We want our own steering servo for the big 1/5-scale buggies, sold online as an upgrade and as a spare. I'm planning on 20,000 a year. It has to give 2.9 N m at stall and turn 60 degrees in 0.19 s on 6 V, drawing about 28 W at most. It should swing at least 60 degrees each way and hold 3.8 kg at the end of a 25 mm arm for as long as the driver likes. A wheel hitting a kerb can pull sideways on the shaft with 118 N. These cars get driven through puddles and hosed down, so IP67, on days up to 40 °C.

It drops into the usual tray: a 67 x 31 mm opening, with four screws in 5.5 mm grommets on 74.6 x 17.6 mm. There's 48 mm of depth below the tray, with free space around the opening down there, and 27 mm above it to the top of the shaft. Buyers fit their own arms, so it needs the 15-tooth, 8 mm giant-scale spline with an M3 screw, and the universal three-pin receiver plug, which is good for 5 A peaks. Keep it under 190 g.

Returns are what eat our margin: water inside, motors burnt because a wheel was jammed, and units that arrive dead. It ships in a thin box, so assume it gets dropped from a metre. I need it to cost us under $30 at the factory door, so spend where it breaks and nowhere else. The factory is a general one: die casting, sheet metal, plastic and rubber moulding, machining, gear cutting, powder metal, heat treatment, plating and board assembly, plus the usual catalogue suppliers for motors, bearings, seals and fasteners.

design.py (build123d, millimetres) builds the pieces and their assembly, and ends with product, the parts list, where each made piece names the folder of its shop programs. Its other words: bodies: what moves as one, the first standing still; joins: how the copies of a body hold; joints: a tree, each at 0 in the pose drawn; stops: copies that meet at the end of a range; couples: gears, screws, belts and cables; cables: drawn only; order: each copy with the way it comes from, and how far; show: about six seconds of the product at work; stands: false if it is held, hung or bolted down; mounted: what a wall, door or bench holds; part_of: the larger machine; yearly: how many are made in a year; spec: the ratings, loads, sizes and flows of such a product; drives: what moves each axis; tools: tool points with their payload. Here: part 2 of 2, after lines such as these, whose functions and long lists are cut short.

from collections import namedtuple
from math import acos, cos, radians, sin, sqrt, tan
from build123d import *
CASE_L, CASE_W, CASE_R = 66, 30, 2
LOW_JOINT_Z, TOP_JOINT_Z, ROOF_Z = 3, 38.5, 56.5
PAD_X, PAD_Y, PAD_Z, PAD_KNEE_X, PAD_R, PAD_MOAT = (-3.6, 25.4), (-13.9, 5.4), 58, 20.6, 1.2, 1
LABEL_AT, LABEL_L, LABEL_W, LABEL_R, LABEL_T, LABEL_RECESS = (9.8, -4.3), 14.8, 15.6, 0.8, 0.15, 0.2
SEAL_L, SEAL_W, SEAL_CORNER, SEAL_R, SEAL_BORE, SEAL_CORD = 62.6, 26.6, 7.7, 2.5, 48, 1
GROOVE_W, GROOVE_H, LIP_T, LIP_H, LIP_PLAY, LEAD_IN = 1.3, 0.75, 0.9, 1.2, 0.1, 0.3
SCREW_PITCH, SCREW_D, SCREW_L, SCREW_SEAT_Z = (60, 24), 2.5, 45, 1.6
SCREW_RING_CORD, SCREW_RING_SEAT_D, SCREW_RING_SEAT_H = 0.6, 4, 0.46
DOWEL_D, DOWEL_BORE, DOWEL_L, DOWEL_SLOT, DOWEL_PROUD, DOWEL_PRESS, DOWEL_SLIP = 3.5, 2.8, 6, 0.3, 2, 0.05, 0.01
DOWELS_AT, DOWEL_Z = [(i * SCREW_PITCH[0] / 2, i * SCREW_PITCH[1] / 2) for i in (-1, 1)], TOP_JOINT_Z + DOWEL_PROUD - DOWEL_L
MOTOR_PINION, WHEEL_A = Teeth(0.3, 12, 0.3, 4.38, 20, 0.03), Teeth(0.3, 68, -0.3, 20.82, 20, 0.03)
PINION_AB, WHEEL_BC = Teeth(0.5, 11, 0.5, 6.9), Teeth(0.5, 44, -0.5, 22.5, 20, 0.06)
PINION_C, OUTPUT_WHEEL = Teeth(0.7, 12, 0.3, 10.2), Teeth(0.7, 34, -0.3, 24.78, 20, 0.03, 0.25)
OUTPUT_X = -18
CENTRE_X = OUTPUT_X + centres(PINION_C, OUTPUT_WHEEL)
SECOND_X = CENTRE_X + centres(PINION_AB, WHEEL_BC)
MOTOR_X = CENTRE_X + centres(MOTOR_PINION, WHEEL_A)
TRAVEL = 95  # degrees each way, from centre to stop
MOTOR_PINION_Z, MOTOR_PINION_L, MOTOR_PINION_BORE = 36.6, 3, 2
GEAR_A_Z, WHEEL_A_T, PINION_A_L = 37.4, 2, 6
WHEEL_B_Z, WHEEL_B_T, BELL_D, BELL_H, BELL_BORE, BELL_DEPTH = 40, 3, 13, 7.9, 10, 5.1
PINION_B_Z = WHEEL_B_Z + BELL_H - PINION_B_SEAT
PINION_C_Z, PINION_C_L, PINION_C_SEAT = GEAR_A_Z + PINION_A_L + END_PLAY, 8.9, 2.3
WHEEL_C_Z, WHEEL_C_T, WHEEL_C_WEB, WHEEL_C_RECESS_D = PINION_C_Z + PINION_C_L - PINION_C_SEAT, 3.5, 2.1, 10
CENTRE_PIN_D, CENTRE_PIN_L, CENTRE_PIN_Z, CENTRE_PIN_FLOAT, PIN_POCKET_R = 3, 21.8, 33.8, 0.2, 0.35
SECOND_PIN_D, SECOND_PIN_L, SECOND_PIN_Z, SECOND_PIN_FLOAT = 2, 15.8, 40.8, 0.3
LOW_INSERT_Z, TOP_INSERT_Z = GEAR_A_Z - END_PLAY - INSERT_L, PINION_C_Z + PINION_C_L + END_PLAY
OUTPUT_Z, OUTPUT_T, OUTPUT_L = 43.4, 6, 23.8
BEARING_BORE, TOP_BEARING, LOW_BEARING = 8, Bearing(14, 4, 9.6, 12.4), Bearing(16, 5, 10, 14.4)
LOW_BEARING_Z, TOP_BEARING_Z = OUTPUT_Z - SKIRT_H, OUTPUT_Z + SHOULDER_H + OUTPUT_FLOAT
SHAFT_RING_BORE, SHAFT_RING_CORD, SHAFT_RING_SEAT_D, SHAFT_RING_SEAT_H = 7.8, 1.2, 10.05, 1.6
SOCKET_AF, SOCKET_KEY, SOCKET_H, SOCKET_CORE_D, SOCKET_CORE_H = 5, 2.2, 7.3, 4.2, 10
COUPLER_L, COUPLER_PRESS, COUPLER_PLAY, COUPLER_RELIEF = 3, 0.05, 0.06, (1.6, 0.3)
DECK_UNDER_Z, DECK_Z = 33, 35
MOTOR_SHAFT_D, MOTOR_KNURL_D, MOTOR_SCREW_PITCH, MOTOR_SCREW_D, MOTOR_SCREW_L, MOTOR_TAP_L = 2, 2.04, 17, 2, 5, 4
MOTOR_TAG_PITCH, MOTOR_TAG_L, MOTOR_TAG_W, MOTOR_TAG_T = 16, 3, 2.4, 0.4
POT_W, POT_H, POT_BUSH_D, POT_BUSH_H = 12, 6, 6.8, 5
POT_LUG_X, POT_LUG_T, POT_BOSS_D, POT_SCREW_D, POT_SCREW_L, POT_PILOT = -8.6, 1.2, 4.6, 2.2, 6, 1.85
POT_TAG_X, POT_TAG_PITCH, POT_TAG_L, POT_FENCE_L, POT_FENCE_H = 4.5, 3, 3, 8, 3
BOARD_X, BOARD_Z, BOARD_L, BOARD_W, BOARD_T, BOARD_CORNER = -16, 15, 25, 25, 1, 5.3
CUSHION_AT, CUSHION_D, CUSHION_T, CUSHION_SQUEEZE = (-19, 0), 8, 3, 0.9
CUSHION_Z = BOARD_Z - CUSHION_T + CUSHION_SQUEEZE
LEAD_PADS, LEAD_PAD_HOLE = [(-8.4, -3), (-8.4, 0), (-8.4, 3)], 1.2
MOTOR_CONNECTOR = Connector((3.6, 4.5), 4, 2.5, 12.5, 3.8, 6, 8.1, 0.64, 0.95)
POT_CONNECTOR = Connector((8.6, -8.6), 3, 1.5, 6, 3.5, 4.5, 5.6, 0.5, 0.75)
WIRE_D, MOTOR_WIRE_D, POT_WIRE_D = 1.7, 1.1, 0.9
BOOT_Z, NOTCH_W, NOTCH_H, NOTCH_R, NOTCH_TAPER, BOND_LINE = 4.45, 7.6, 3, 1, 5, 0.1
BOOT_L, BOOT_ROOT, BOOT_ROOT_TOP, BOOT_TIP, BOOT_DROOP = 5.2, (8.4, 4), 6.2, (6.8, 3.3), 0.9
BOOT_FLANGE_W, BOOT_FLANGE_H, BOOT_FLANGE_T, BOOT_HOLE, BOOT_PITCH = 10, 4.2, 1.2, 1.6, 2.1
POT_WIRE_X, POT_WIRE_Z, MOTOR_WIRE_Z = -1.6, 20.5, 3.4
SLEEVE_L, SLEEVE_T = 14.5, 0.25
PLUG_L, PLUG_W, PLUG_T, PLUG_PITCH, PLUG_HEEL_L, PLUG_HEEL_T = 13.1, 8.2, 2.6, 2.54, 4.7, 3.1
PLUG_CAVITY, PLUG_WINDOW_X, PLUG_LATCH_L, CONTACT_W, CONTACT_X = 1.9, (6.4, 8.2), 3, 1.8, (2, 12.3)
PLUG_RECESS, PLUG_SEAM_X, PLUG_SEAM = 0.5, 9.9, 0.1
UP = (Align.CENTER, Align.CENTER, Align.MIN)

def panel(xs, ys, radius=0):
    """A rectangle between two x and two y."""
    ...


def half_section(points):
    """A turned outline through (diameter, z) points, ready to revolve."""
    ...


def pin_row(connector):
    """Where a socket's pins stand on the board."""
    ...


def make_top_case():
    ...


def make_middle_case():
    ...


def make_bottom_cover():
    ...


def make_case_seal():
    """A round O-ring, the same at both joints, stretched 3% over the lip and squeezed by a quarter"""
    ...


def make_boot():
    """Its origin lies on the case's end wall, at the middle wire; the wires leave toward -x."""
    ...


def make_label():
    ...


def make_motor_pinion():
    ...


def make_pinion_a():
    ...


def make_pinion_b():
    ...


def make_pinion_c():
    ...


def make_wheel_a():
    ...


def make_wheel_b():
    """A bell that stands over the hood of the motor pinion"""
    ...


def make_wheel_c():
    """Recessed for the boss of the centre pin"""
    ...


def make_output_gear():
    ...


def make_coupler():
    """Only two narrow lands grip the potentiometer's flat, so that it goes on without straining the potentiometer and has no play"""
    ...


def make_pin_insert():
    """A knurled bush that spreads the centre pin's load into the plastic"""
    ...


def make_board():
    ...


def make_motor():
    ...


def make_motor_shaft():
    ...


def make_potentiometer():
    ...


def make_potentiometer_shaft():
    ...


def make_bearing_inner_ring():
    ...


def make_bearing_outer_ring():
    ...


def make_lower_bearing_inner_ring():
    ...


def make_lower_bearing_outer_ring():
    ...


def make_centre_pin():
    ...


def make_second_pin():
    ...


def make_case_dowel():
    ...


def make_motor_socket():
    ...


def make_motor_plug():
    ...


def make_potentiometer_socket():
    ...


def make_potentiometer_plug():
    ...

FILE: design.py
def pan_screw(d, length, head_d, head_h, point):
    """A pan head screw with a cross recess; point is the length of its tapered tip."""
    with BuildPart() as screw:
        tip = d - 2 * min(point, 0.4 * d)
        revolve(half_section([(0, -length), (tip, -length), (d, point - length), (d, 0), (head_d, 0), (head_d, head_h), (0, head_h)]), Axis.Z)
        fillet(screw.edges().filter_by(GeomType.CIRCLE).sort_by(Axis.Z)[-1], head_h / 2)
        for plane in (Plane.XZ, Plane.YZ):
            with BuildSketch(plane):
                Polygon((-0.1 * d, 0.3 * head_h), (0.1 * d, 0.3 * head_h), (0.5 * d, head_h), (-0.5 * d, head_h), align=None)
            extrude(amount=0.1 * d, both=True, mode=Mode.SUBTRACT)
    return screw.part


def make_case_screw():
    return pan_screw(SCREW_D, SCREW_L, 5, 1.5, 0.5)


def make_motor_screw():
    return pan_screw(MOTOR_SCREW_D, MOTOR_SCREW_L, 4, 1.6, 0.24)


def make_potentiometer_screw():
    return pan_screw(POT_SCREW_D, POT_SCREW_L, 3.9, 1.5, 0.4)


def o_ring(bore, cord):
    with BuildPart() as seal:
        Torus((bore + cord) / 2, cord / 2)
    return seal.part


def make_shaft_seal():
    return o_ring(SHAFT_RING_BORE, SHAFT_RING_CORD)


def make_screw_seal():
    return o_ring(SCREW_D, SCREW_RING_CORD)


def make_cushion():
    with BuildPart() as cushion:
        Cylinder(CUSHION_D / 2, CUSHION_T, align=UP)
    return cushion.part


def make_plug():
    """It stands on its edge; the wires enter at x = 0, and its latches face -y."""
    with BuildPart() as plug:
        with BuildSketch():
            add(panel((0, PLUG_L), (-PLUG_T / 2, PLUG_T / 2)))
            add(panel((0, PLUG_HEEL_L), (0, PLUG_HEEL_T - PLUG_T / 2)))
        extrude(amount=PLUG_W / 2, both=True)
        chamfer(plug.edges().filter_by(Axis.X).group_by(Axis.Y)[0], 0.2)
        with Locations([(0, 0, k * PLUG_PITCH) for k in (-1, 0, 1)]):
            along = (Align.MIN, Align.CENTER, Align.CENTER)
            Box(CONTACT_X[1], PLUG_CAVITY, PLUG_CAVITY, align=along, mode=Mode.SUBTRACT)
            Box(PLUG_L, 1, 1, align=along, mode=Mode.SUBTRACT)
            with Locations((PLUG_WINDOW_X[0], -PLUG_T / 2)):
                Box(PLUG_WINDOW_X[1] - PLUG_WINDOW_X[0], PLUG_T / 2, PLUG_CAVITY, align=along, mode=Mode.SUBTRACT)
            with Locations([(PLUG_WINDOW_X[0] - PLUG_LATCH_L, -PLUG_T / 2, side * (PLUG_CAVITY - 0.3) / 2) for side in (-1, 1)]):
                Box(PLUG_LATCH_L, PLUG_T / 2, 0.3, align=along, mode=Mode.SUBTRACT)
        # One recess joins the three windows; beyond it the mould's seam crosses the face.
        extrude(panel(PLUG_WINDOW_X, (-PLUG_T, PLUG_RECESS - PLUG_T / 2)), amount=PLUG_PITCH, both=True, mode=Mode.SUBTRACT)
        extrude(panel((PLUG_SEAM_X, PLUG_SEAM_X + PLUG_SEAM), (-PLUG_T, PLUG_SEAM - PLUG_T / 2)), amount=PLUG_W, both=True, mode=Mode.SUBTRACT)
    return plug.part


def make_contact():
    with BuildPart() as contact:
        with BuildSketch(Plane.YZ.offset(CONTACT_X[0])):
            RectangleRounded(CONTACT_W, CONTACT_W, 0.4)
            Rectangle(0.64, 0.64, mode=Mode.SUBTRACT)
        extrude(amount=CONTACT_X[1] - CONTACT_X[0])
    return contact.part


def make_sleeve():
    """A clear tube, pulled flat over the three wires, which lie side by side along y."""
    with BuildPart() as sleeve:
        with BuildSketch(Plane.YZ):
            SlotCenterToCenter(2 * WIRE_D, WIRE_D + 2 * SLEEVE_T + 0.04)
            SlotCenterToCenter(2 * WIRE_D, WIRE_D + 0.04, mode=Mode.SUBTRACT)
        extrude(amount=SLEEVE_L / 2, both=True)
    return sleeve.part


def meshing(turn, driver, follower, bearing):
    """The turn of a gear that meshes with one turned by turn, and lies from it at that bearing."""
    return bearing + 180 + 180 / follower.count - (turn - bearing) * driver.count / follower.count


TURN_C = meshing(0, OUTPUT_WHEEL, PINION_C, 0)
TURN_B = meshing(TURN_C, WHEEL_BC, PINION_AB, 0)
TURN_A = meshing(TURN_B, WHEEL_BC, PINION_AB, 180)
TURN_MOTOR = meshing(TURN_A, WHEEL_A, MOTOR_PINION, 0)
SCREWS_AT = [(i * SCREW_PITCH[0] / 2, j * SCREW_PITCH[1] / 2) for i in (-1, 1) for j in (-1, 1)]
BOARD_AT = Location((BOARD_X, 0, BOARD_Z))
PLUG_AT = Location((-4.8, -27.8, PLUG_W / 2), -9.5)
SLEEVES_AT = [Pos(at) * Rot(Z=heading) * Rot(Y=-rise) * Rot(X=roll) for at, heading, rise, roll in (((13.9, -39, 6), -10, 4, 50), ((-40.3, -45, 5), 121, 4, -55))]

LEAD_LIE = {
    "white": (
        [(-42.8, -3, 3), (-48.7, -7.9, 4.2), (-51.8, -12.3, 3.4), (-52.3, -18, 1.9), (-49.9, -23.9, 1), (-45.5, -29.1, 1), (-38.5, -33.2, 1),
         (-30.3, -35.7, 1), (-21.8, -36.8, 1), (-11.4, -37.6, 2), (-1.9, -38.1, 3.4)],
        [(28.2, -44.4, 5.4), (36.5, -46.5, 4.4), (42.8, -50.5, 3.4), (43.8, -56.4, 2.8), (40.4, -61.9, 1.5), (30.8, -65.9, 0.9), (19.7, -68.2, 1),
         (8.9, -68.5, 0.9), (-2.1, -67.7, 1.5), (-11.8, -66.1, 2.8), (-21.3, -62.2, 4), (-29, -56.8, 5)],
        [(-44.1, -33.9, 7.3), (-41.3, -28.8, 7.6), (-35, -26.3, 7.3), (-28.1, -26.6, 7.2), (-18.8, -27.8, 6.7)],
    ),
    "red": (
        [(-43.1, -0.2, 3.7), (-48, -1.3, 3.7), (-52.1, -6.3, 2.3), (-52.3, -13, 1), (-48.2, -22, 1.1), (-37.2, -29.4, 1), (-29.6, -32.5, 1.3),
         (-21.2, -35, 2), (-13.7, -35.8, 3), (-3.8, -36, 4.3)],
        [(27.8, -43.3, 7.9), (35.7, -46.8, 9.1), (41.9, -50.8, 9.3), (43.1, -57, 9.3), (40.3, -61.7, 8.4), (28.3, -63.8, 5.7), (18.7, -64.2, 2.8),
         (8.2, -64.9, 1.5), (-1.9, -65.8, 1), (-12, -65.6, 1), (-21.7, -62.4, 2.3), (-29.9, -57.6, 3.7)],
        [(-45, -34, 5.8), (-41.8, -28.7, 5.7), (-34.5, -26.2, 4.9), (-27.1, -26.5, 4.6), (-17, -27.3, 4.2)],
    ),
    "black": (
        [(-45.7, -1.4, 0.9), (-49.6, -8.5, 2), (-50.7, -15.7, 2.5), (-49, -22.9, 2.8), (-44.5, -28.2, 2.6), (-37.3, -32.1, 2.6), (-29.6, -35.1, 3),
         (-21.6, -36.6, 3.6), (-12.8, -36.3, 4.8), (-2.6, -35.2, 6.1)],
        [(28.7, -41.3, 7.5), (35.5, -44.7, 6.9), (40.9, -49.3, 6.3), (43.1, -55.1, 6.2), (40.8, -60.3, 5.6), (34.3, -64, 5.1), (24.9, -65.9, 5.3),
         (15.2, -66.9, 4.6), (5.4, -67.6, 3.6), (-6.2, -68.7, 3.2), (-13.4, -67.5, 1.4), (-21.6, -63.7, 0.9), (-29.2, -58.2, 1.8)],
        [(-45.8, -34.3, 4.3), (-43.3, -29.6, 4.1), (-37.6, -26.8, 3.4), (-30.1, -26, 2.8), (-21.4, -26.2, 2), (-12.9, -27.4, 1.6)],
    ),
}


def straight(start, end):
    """Two points of a cable that runs straight between them."""
    way = (Vector(end) - Vector(start)).normalized()
    return [(Vector(start), way), (Vector(end), way)]


def cable(d, finish, *runs):
    """A cable through runs of (point, way) pairs or plain points; at a plain point it runs on smoothly."""
    stops = [(Vector(stop[0]), Vector(stop[1])) if len(stop) == 2 else (Vector(stop), None) for run in runs for stop in run]
    through = []
    for k, (point, way) in enumerate(stops):
        if way is None:
            before, after = point - stops[k - 1][0], stops[k + 1][0] - point
            way = before.normalized() * after.length + after.normalized() * before.length
        through.append(["case", [round(v, 2) for v in point], [round(v, 3) for v in way.normalized()]])
    return {"d": d, "finish": finish, "through": through}


def lead_wire(colour, k, finish):
    """From its pad under the board, through boot and sleeves, to its contact; k is its place in the row, -1 to 1."""
    (x, y), wall, across = LEAD_PADS[k + 1], -CASE_L / 2, k * BOOT_PITCH
    inside = [*straight((BOARD_X + x, y, BOARD_Z), (BOARD_X + x, y, BOOT_Z + 6)), ((wall + 3, across, BOOT_Z), (-1, 0, 0)), ((wall, across, BOOT_Z), (-2 * BOOT_L, 0, -BOOT_DROOP)),
              ((wall - BOOT_L, across, BOOT_Z - BOOT_DROOP), (-BOOT_L, 0, -BOOT_DROOP))]
    first, second = (straight(*[(at * Pos(end * SLEEVE_L / 2, k * WIRE_D)).position for end in (-1, 1)]) for at in SLEEVES_AT)
    crimp = straight(*[(PLUG_AT * Pos(depth, 0, -k * PLUG_PITCH)).position for depth in (0, CONTACT_X[0])])
    lie = LEAD_LIE[colour]
    return cable(WIRE_D, finish, inside, lie[0], first, lie[1], second, lie[2], crimp)


def motor_wire(k, finish):
    """From way k of the motor's plug, along the cover, to a tag of the motor; two ways share each tag"""
    x, y = pin_row(MOTOR_CONNECTOR)[k]
    start = Vector(BOARD_X + x, y, BOARD_Z - MOTOR_CONNECTOR.mated)
    tag = Vector(MOTOR_X - MOTOR_TAG_T / 2, (k // 2 - 0.5) * MOTOR_TAG_PITCH + (k % 2 - 0.5) * MOTOR_TAG_W / 2, MOTOR_WIRE_Z)
    level_at = Vector(start.X + start.Z - MOTOR_WIRE_Z, y, MOTOR_WIRE_Z)
    return cable(MOTOR_WIRE_D, finish, [(start, (0, 0, -1)), (level_at, (1, 0, 0)), (tag, (1, 0, 0))])


def pot_wire(k, finish):
    """From a tag of the potentiometer over the board's edge, and in a free loop up into way k of its plug"""
    x, y = pin_row(POT_CONNECTOR)[k]
    tag = Vector(OUTPUT_X + POT_TAG_X, (k - 1) * POT_TAG_PITCH, DECK_UNDER_Z - POT_H - POT_TAG_L)
    plug, bend = Vector(BOARD_X + x, y, BOARD_Z - POT_CONNECTOR.mated), tag.Z - POT_WIRE_Z
    r, way = (POT_WIRE_X - plug.X) / 2, Vector(POT_WIRE_X - tag.X, y - tag.Y).normalized()
    over = straight(tag + (way - Vector(0, 0, 1)) * bend, Vector(POT_WIRE_X, y, POT_WIRE_Z) - way * bend)
    down = straight((POT_WIRE_X, y, POT_WIRE_Z - bend), (POT_WIRE_X, y, plug.Z))
    return cable(POT_WIRE_D, finish, [(tag, (0, 0, -1))], over, down, [((plug.X + r, y, plug.Z - r), (-1, 0, 0)), (plug, (0, 0, 1))])


def hinge(body, x, z, **more):
    return {"name": body, "type": "hinge", "on": "case", "moves": body, "at": [x, 0, z], "axis": [0, 0, 1], **more}


def mesh(body, pinion, pinion_copy, slower, wheel, wheel_copy):
    return {"follows": body, "drive": slower, "ratio": -wheel.count / pinion.count, "between": [pinion_copy, wheel_copy]}


def from_above(*copies, travel=30):
    return {"put": list(copies), "from": [0, 0, 1], "travel": travel}


def from_below(*copies, travel=30):
    return {"put": list(copies), "from": [0, 0, -1], "travel": travel}


def four(piece):
    return [f"{piece}-{k}" for k in (1, 2, 3, 4)]


if __name__ == "__main__":
    case_seal, insert, case_dowel = make_case_seal(), make_pin_insert(), make_case_dowel()
    case_screw, screw_seal, motor_screw, contact, sleeve = make_case_screw(), make_screw_seal(), make_motor_screw(), make_contact(), make_sleeve()
    assembly = Compound(children=[
        Location() * make_middle_case(),  # Middle case-1
        Location() * make_top_case(),  # Top case-1
        Location() * make_bottom_cover(),  # Bottom cover-1
        *[Location((0, 0, z - GROOVE_H / 2)) * case_seal for z in (TOP_JOINT_Z, LOW_JOINT_Z)],  # Case seal
        *[Location((x, y, DOWEL_Z)) * case_dowel for x, y in DOWELS_AT],  # Case dowel
        *[Location((x, y, SCREW_SEAT_Z), (180, 0, 0)) * case_screw for x, y in SCREWS_AT],  # Case screw
        *[Location((x, y, SCREW_SEAT_Z + SCREW_RING_SEAT_H / 2)) * screw_seal for x, y in SCREWS_AT],  # Screw seal
        Location((*LABEL_AT, PAD_Z - LABEL_RECESS)) * make_label(),  # Label-1
        Location((MOTOR_X, 0, DECK_UNDER_Z)) * make_motor(),  # Motor-1
        Location((MOTOR_X, 0, DECK_UNDER_Z)) * make_motor_shaft(),  # Motor shaft-1
        *[Location((MOTOR_X, side * MOTOR_SCREW_PITCH / 2, DECK_Z)) * motor_screw for side in (-1, 1)],  # Motor screw
        Location((MOTOR_X, 0, MOTOR_PINION_Z), TURN_MOTOR) * make_motor_pinion(),  # Motor pinion-1
        *[Location((CENTRE_X, 0, z)) * insert for z in (LOW_INSERT_Z, TOP_INSERT_Z)],  # Pin insert
        Location((CENTRE_X, 0, CENTRE_PIN_Z)) * make_centre_pin(),  # Centre pin-1
        Location((SECOND_X, 0, SECOND_PIN_Z)) * make_second_pin(),  # Second pin-1
        Location((CENTRE_X, 0, GEAR_A_Z), TURN_A) * make_wheel_a(),  # Wheel A-1
        Location((CENTRE_X, 0, GEAR_A_Z), TURN_A) * make_pinion_a(),  # Pinion A-1
        Location((SECOND_X, 0, WHEEL_B_Z), TURN_B) * make_wheel_b(),  # Wheel B-1
        Location((SECOND_X, 0, PINION_B_Z), TURN_B) * make_pinion_b(),  # Pinion B-1
        Location((CENTRE_X, 0, WHEEL_C_Z), TURN_C) * make_wheel_c(),  # Wheel C-1
        Location((CENTRE_X, 0, PINION_C_Z), TURN_C) * make_pinion_c(),  # Pinion C-1
        Location((OUTPUT_X, 0, OUTPUT_Z)) * make_output_gear(),  # Output gear-1
        Location((OUTPUT_X, 0, OUTPUT_Z + SOCKET_H - COUPLER_L)) * make_coupler(),  # Coupler-1
        Location((OUTPUT_X, 0, LOW_BEARING_Z)) * make_lower_bearing_inner_ring(),  # Lower bearing inner ring-1
        Location((OUTPUT_X, 0, LOW_BEARING_Z)) * make_lower_bearing_outer_ring(),  # Lower bearing outer ring-1
        Location((OUTPUT_X, 0, TOP_BEARING_Z)) * make_bearing_inner_ring(),  # Bearing inner ring-1
        Location((OUTPUT_X, 0, TOP_BEARING_Z)) * make_bearing_outer_ring(),  # Bearing outer ring-1
        Location((OUTPUT_X, 0, TOP_BEARING_Z + TOP_BEARING.t + SHAFT_RING_SEAT_H - SHAFT_RING_CORD / 2)) * make_shaft_seal(),  # Shaft seal-1
        Location((OUTPUT_X, 0, DECK_UNDER_Z)) * make_potentiometer(),  # Potentiometer-1
        Location((OUTPUT_X, 0, DECK_UNDER_Z)) * make_potentiometer_shaft(),  # Potentiometer shaft-1
        Location((OUTPUT_X + POT_LUG_X, 0, DECK_UNDER_Z - POT_H), (180, 0, 0)) * make_potentiometer_screw(),  # Potentiometer screw-1
        BOARD_AT * make_board(),  # Board-1
        BOARD_AT * Location(MOTOR_CONNECTOR.at) * make_motor_socket(),  # Motor socket-1
        BOARD_AT * Location(MOTOR_CONNECTOR.at) * make_motor_plug(),  # Motor plug-1
        BOARD_AT * Location(POT_CONNECTOR.at) * make_potentiometer_socket(),  # Potentiometer socket-1
        BOARD_AT * Location(POT_CONNECTOR.at) * make_potentiometer_plug(),  # Potentiometer plug-1
        Location((*CUSHION_AT, CUSHION_Z)) * make_cushion(),  # Cushion-1
        Location((-CASE_L / 2, 0, BOOT_Z)) * make_boot(),  # Boot-1
        PLUG_AT * make_plug(),  # Plug-1
        *[PLUG_AT * Location((0, 0, k * PLUG_PITCH)) * contact for k in (1, 0, -1)],  # Contact
        *[at * sleeve for at in SLEEVES_AT],  # Sleeve
    ])

BLACK = "#1d1d1e plastic"
MOTOR = "brushed DC motor 24.4 x 27, 6 V, 13800 rpm, 4 mN m/A, 1.05 ohm, class F winding, knurled shaft end, with leads"
POT = "servo potentiometer 12 mm, 5 kohm, 220 degrees, 3 mm flatted shaft, with leads"
BEARING, LOWER_BEARING = "ball bearing MR148-ZZ 8 x 14 x 4", "ball bearing 688-ZZ 8 x 16 x 5"
PLUG = "universal (JR) servo plug, 3-way 2.54 mm, gilt crimp contacts, 5 A peak"

product = {
    "name": "Giant-scale waterproof steering servo",
    "yearly": 20000,
    "pieces": {
        "Top case": {"folder": "top_case", "material": "PA6-GF30", "finish": BLACK},
        "Middle case": {"folder": "middle_case", "material": "PA6-GF30", "finish": BLACK},
        "Bottom cover": {"folder": "bottom_cover", "material": "PA6-GF30", "finish": BLACK},
        "Boot": {"folder": "boot", "material": "rubber NBR", "finish": "black rubber"},
        "Label": {"folder": "label", "material": "PET", "finish": "black plastic"},
        "Motor pinion": {"folder": "motor_pinion", "material": "brass C360", "finish": "brass"},
        "Wheel A": {"folder": "wheel_a", "material": "brass C360", "finish": "brass"},

        "Pinion A": {"folder": "pinion_a", "material": "alloy steel 42CrMo4", "finish": "steel"},
        "Wheel B": {"folder": "wheel_b", "material": "brass C360", "finish": "brass"},
        "Pinion B": {"folder": "pinion_b", "material": "case-hardening steel 16MnCr5", "finish": "steel"},
        "Wheel C": {"folder": "wheel_c", "material": "alloy steel 42CrMo4", "finish": "steel"},
        "Pinion C": {"folder": "pinion_c", "material": "alloy steel 42CrMo4", "finish": "steel"},
        "Output gear": {"folder": "output_gear", "material": "stainless steel 420", "finish": "blackened steel"},
        "Coupler": {"folder": "coupler", "material": "acetal (POM)", "finish": "white plastic"},
        "Pin insert": {"folder": "pin_insert", "material": "brass C360", "finish": "brass"},
        "Board": {"folder": "board", "material": "FR4", "finish": "green plastic"},
        "Motor": {"bought": MOTOR, "material": "steel", "finish": "zinc steel", "grams": 44,
                  "threads": [{"male": False, "d": MOTOR_SCREW_D, "pitch": 0.4, "from": [0, y, 0], "to": [0, y, -MOTOR_TAP_L]}
                              for y in (-MOTOR_SCREW_PITCH / 2, MOTOR_SCREW_PITCH / 2)]},
        "Motor shaft": {"bought": MOTOR, "material": "steel", "finish": "steel", "grams": 0.8},
        "Potentiometer": {"bought": POT, "material": "PBT-GF30", "finish": "black plastic", "grams": 2},
        "Potentiometer shaft": {"bought": POT, "material": "brass", "finish": "brass", "grams": 1.3},
        "Bearing inner ring": {"bought": BEARING, "material": "bearing steel 100Cr6", "finish": "steel", "grams": 0.7},
        "Bearing outer ring": {"bought": BEARING, "material": "bearing steel 100Cr6", "finish": "steel", "grams": 1.4},
        "Lower bearing inner ring": {"bought": LOWER_BEARING, "material": "bearing steel 100Cr6", "finish": "steel", "grams": 1.3},
        "Lower bearing outer ring": {"bought": LOWER_BEARING, "material": "bearing steel 100Cr6", "finish": "steel", "grams": 2.6},
        "Centre pin": {"bought": f"hardened and ground needle roller, DIN 5402-3, {CENTRE_PIN_D} x {CENTRE_PIN_L}", "material": "bearing steel 100Cr6", "finish": "steel", "grams": 1.2},
        "Second pin": {"bought": f"hardened and ground needle roller, DIN 5402-3, {SECOND_PIN_D} x {SECOND_PIN_L}", "material": "bearing steel 100Cr6", "finish": "steel", "grams": 0.4},
        "Case dowel": {"bought": f"slotted spring pin, light duty, ISO 13337, {DOWEL_D} x {DOWEL_L}, stainless", "material": "stainless spring steel 301", "finish": "steel", "grams": 0.16},
        "Case screw": {"bought": f"thread-forming screw for plastics {SCREW_D} x {SCREW_L}, flanged pan head, cross recess, black zinc plated",
                       "material": "steel", "finish": "blackened steel", "grams": 1.7,
                       "threads": [{"male": True, "d": SCREW_D, "pitch": -1.12, "from": [0, 0, 12 - SCREW_L], "to": [0, 0, -SCREW_L]}]},
        "Motor screw": {"bought": f"pan head screw, ISO 7045, M{MOTOR_SCREW_D} x {MOTOR_SCREW_L}, zinc plated, with a locking patch",
                        "material": "steel", "finish": "zinc steel", "grams": 0.2,
                        "threads": [{"male": True, "d": MOTOR_SCREW_D, "pitch": 0.4, "from": [0, 0, 0], "to": [0, 0, -MOTOR_SCREW_L]}]},
        "Potentiometer screw": {"bought": f"thread-forming screw for plastics {POT_SCREW_D} x {POT_SCREW_L}, pan head, cross recess, zinc plated",
                                "material": "steel", "finish": "zinc steel", "grams": 0.2,
                                "threads": [{"male": True, "d": POT_SCREW_D, "pitch": -0.98, "from": [0, 0, 0], "to": [0, 0, -POT_SCREW_L]}]},
        "Cushion": {"bought": f"self-adhesive EPDM foam pad {CUSHION_D} x {CUSHION_T}", "material": "foam", "finish": "black rubber", "grams": 0.03},
        "Case seal": {"bought": f"O-ring {SEAL_BORE} x {SEAL_CORD}, silicone, 50 Shore A", "material": "silicone", "finish": "red rubber", "grams": 0.14},
        "Shaft seal": {"bought": f"ORING {SHAFT_RING_BORE}x{SHAFT_RING_CORD}", "material": "rubber NBR"},
        "Screw seal": {"bought": f"ORING {SCREW_D}x{SCREW_RING_CORD}", "material": "rubber NBR"},
        "Motor socket": {"bought": "JST B4B-EH-A socket, 4-way 2.5 mm, two 3 A ways to a pole: 6 A", "material": "PA6", "finish": "white plastic", "grams": 0.3},
        "Motor plug": {"bought": "JST EHR-4 plug with crimp contacts, two 3 A ways to a pole: 6 A", "material": "PA6", "finish": "white plastic", "grams": 0.3},
        "Potentiometer socket": {"bought": "JST B3B-ZR socket, 3-way 1.5 mm, 1 A", "material": "PA6", "finish": "white plastic", "grams": 0.1},
        "Potentiometer plug": {"bought": "JST ZHR-3 plug with crimp contacts, 1 A", "material": "PA6", "finish": "white plastic", "grams": 0.1},
        "Plug": {"bought": PLUG, "material": "PA6", "finish": "black plastic", "grams": 0.2},
        "Contact": {"bought": PLUG, "material": "phosphor bronze", "finish": "gold", "grams": 0.1},
        "Sleeve": {"bought": "clear PVC cable sleeve, 4 mm bore, cut to 14.5", "material": "PVC", "finish": "clear", "grams": 0.07},
    },
    "bodies": {
        "case": ["Middle case-1"],
        "output": ["Output gear-1", "Coupler-1", "Potentiometer shaft-1", "Lower bearing outer ring-1", "Bearing inner ring-1"],
        "gear C": ["Wheel C-1", "Pinion C-1"],
        "gear B": ["Wheel B-1", "Pinion B-1"],
        "gear A": ["Wheel A-1", "Pinion A-1"],
        "rotor": ["Motor shaft-1", "Motor pinion-1"],
    },
    "joins": [
        ["Motor pinion-1", "Motor shaft-1", "press"],
        *[[f"Pinion {gear}-1", f"Wheel {gear}-1", "press"] for gear in "ABC"],
        ["Coupler-1", "Output gear-1", "press"],
        ["Potentiometer shaft-1", "Coupler-1", "press"],
        ["Pin insert-1", "Middle case-1", "press"],
        ["Pin insert-2", "Top case-1", "press"],
        # Light presses that hold during assembly; in the closed case, shoulders keep these five in place.
        ["Lower bearing inner ring-1", "Middle case-1", "press"],
        ["Bearing outer ring-1", "Top case-1", "press"],
        ["Second pin-1", "Middle case-1", "press"],
        *[[f"Case dowel-{k}", "Middle case-1", "press"] for k in (1, 2)],
        *[[f"{part} socket-1", "Board-1", "solder"] for part in ("Motor", "Potentiometer")],
        *[[f"{part} plug-1", f"{part} socket-1", "press"] for part in ("Motor", "Potentiometer")],
        # Polyurethane sealant round the neck, and in the two corners where the cover's O-ring passes from case to boot.
        ["Boot-1", "Middle case-1", "glue"],
        ["Label-1", "Top case-1", "glue"],
        ["Cushion-1", "Bottom cover-1", "glue"],
    ],
    "joints": [
        hinge("output", OUTPUT_X, TOP_BEARING_Z, range=[-TRAVEL, TRAVEL]),
        hinge("gear C", CENTRE_X, WHEEL_C_Z),
        hinge("gear B", SECOND_X, WHEEL_B_Z + BELL_H),
        hinge("gear A", CENTRE_X, GEAR_A_Z + WHEEL_A_T),
        hinge("rotor", MOTOR_X, DECK_UNDER_Z),
    ],
    "stops": [{"joint": "output", "at": end, "between": ["Output gear-1", "Top case-1"]} for end in (-TRAVEL, TRAVEL)],
    "couples": [
        mesh("gear C", PINION_C, "Pinion C-1", "output", OUTPUT_WHEEL, "Output gear-1"),
        mesh("gear B", PINION_AB, "Pinion B-1", "gear C", WHEEL_BC, "Wheel C-1"),
        mesh("gear A", PINION_AB, "Pinion A-1", "gear B", WHEEL_BC, "Wheel B-1"),
        mesh("rotor", MOTOR_PINION, "Motor pinion-1", "gear A", WHEEL_A, "Wheel A-1"),
    ],
    # The driver's limit of 4.7 A gives 17.9 mN m; x 256.9 that is 2.9 N m at stall down to an efficiency of 0.64, and a third of it lasts, at 1.4 A.
    # Behind the bridge the motor runs free at 13500 rpm: 315 degrees a second.
    "drives": [{"joint": "output", "by": ["Motor-1", "Motor shaft-1"], "rated": 0.95, "peak": 2.9, "speed": 315, "brake": False}],
    # The lasting pull at the end of the user's 25 mm arm; the arm is no part of the servo, so the point lies on the spline
    "tools": [{"on": "Output gear-1", "at": [OUTPUT_X, 0, OUTPUT_Z + OUTPUT_L], "payload_kg": 3.8}],
    # Rails: 6 V (8.4 at most), 4.7 A at most at either voltage, from the receiver by the red and black 20 AWG wires to J1; 3.3 V, 10 mA, from U2.
    # Motor: bridge Q1 to Q4 with gate driver U3, by two 24 AWG wires a pole from J2. It drives either way or brakes, and has its own dead time;
    # shunt and comparator U4 chop it at 4.7 A, and a thermistor beside the motor's can stops it between 73 and 83 C. None of this needs the program.
    # Potentiometer: 3.3 V, ground and an ADC input of U1, by three wires from J3. Command: a 1 to 2 ms pulse by the white wire to U1.
    # There is no holding brake or stop button: cutting the supply frees the motor.
    # U1 needs a program that keeps off the stops, reads the current from U4 and falls back to 1.4 A after 1 s of stall; it is left out
    "cables": [
        lead_wire("white", -1, "white plastic"),
        lead_wire("red", 0, "#e0261c plastic"),
        lead_wire("black", 1, "black plastic"),
        *[motor_wire(k, f"{colour} plastic") for k, colour in enumerate(("orange", "orange", "brown", "brown"))],
        *[pot_wire(k, f"{colour} plastic") for k, colour in enumerate(("red", "yellow", "green"))],
    ],
    "order": [
        {"put": ["Middle case-1"]},
        from_above("Pin insert-1", "Second pin-1", "Case dowel-1", "Case dowel-2"),
        {"group": "motor", "steps": [{"put": ["Motor-1", "Motor shaft-1"]}, from_above("Motor pinion-1")]},
        from_below("@motor", travel=45),
        from_above("Motor screw-1", "Motor screw-2"),
        from_below("Potentiometer-1", "Potentiometer shaft-1", travel=55),
        from_below("Potentiometer screw-1", travel=35),
        from_above("Centre pin-1"),
        *[step for gear in "AB" for step in (
            {"group": f"gear {gear}", "steps": [{"put": [f"Wheel {gear}-1"]}, from_above(f"Pinion {gear}-1")]}, from_above(f"@gear {gear}"))],
        from_above("Lower bearing inner ring-1", "Lower bearing outer ring-1"),
        {"group": "output", "steps": [{"put": ["Output gear-1"]}, from_below("Coupler-1")]},
        # The potentiometer's flat, in sight above the post, is turned to +y; the gear goes on with its dog toward the cable end.
        from_above("@output"),
        {"group": "gear C", "steps": [{"put": ["Wheel C-1"]}, from_below("Pinion C-1")]},
        from_above("@gear C"),
        from_above("Case seal-1", travel=35),
        {"group": "top", "steps": [{"put": ["Top case-1"]}, from_below("Pin insert-2", "Shaft seal-1"), from_below("Bearing inner ring-1", "Bearing outer ring-1")]},
        from_above("@top", travel=35),
        # The lead is threaded through the boot and soldered on the bench, with the sockets; wires and grease have no step
        {"group": "board", "steps": [{"put": ["Board-1"]}, from_below("Motor socket-1", "Potentiometer socket-1")]},
        from_below("@board"),
        from_below("Boot-1"),
        from_below("Motor plug-1", "Potentiometer plug-1"),
        {"group": "cover", "steps": [{"put": ["Bottom cover-1"]}, from_above("Case seal-2", "Cushion-1")]},
        from_below("@cover"),
        from_below(*four("Screw seal")),
        from_below(*four("Case screw"), travel=50),
        from_above("Label-1"),
        # The sleeves slide along the wires; the contacts are crimped on and latched into the plug
        from_above("Sleeve-1", "Sleeve-2"),
        from_above("Plug-1", "Contact-1", "Contact-2", "Contact-3"),
    ],
    "show": [{"move": {"output": angle}, "seconds": seconds} for angle, seconds in ((45, 0.6), (-45, 0.9), (0, 0.6), (TRAVEL, 1.1), (-TRAVEL, 1.8), (0, 1))],
    "spec": {
        "size": [None, None, OUTPUT_Z + OUTPUT_L],
        "grams": 172,
        "volts": 6, "watts": 28, "ip": 67,
        "mates": [["Output gear-1", "M3"]],
        "loads": [{"joint": "output", "newton_metres": 2.9},
                  {"on": "Output gear-1", "newtons": 118, "way": [0, 1, 0], "at": [OUTPUT_X, 0, OUTPUT_Z + OUTPUT_L - 2]}],
    },
    "stands": False,
    "mounted": ["Top case-1"],
    "part_of": "1/5-scale buggy",
}
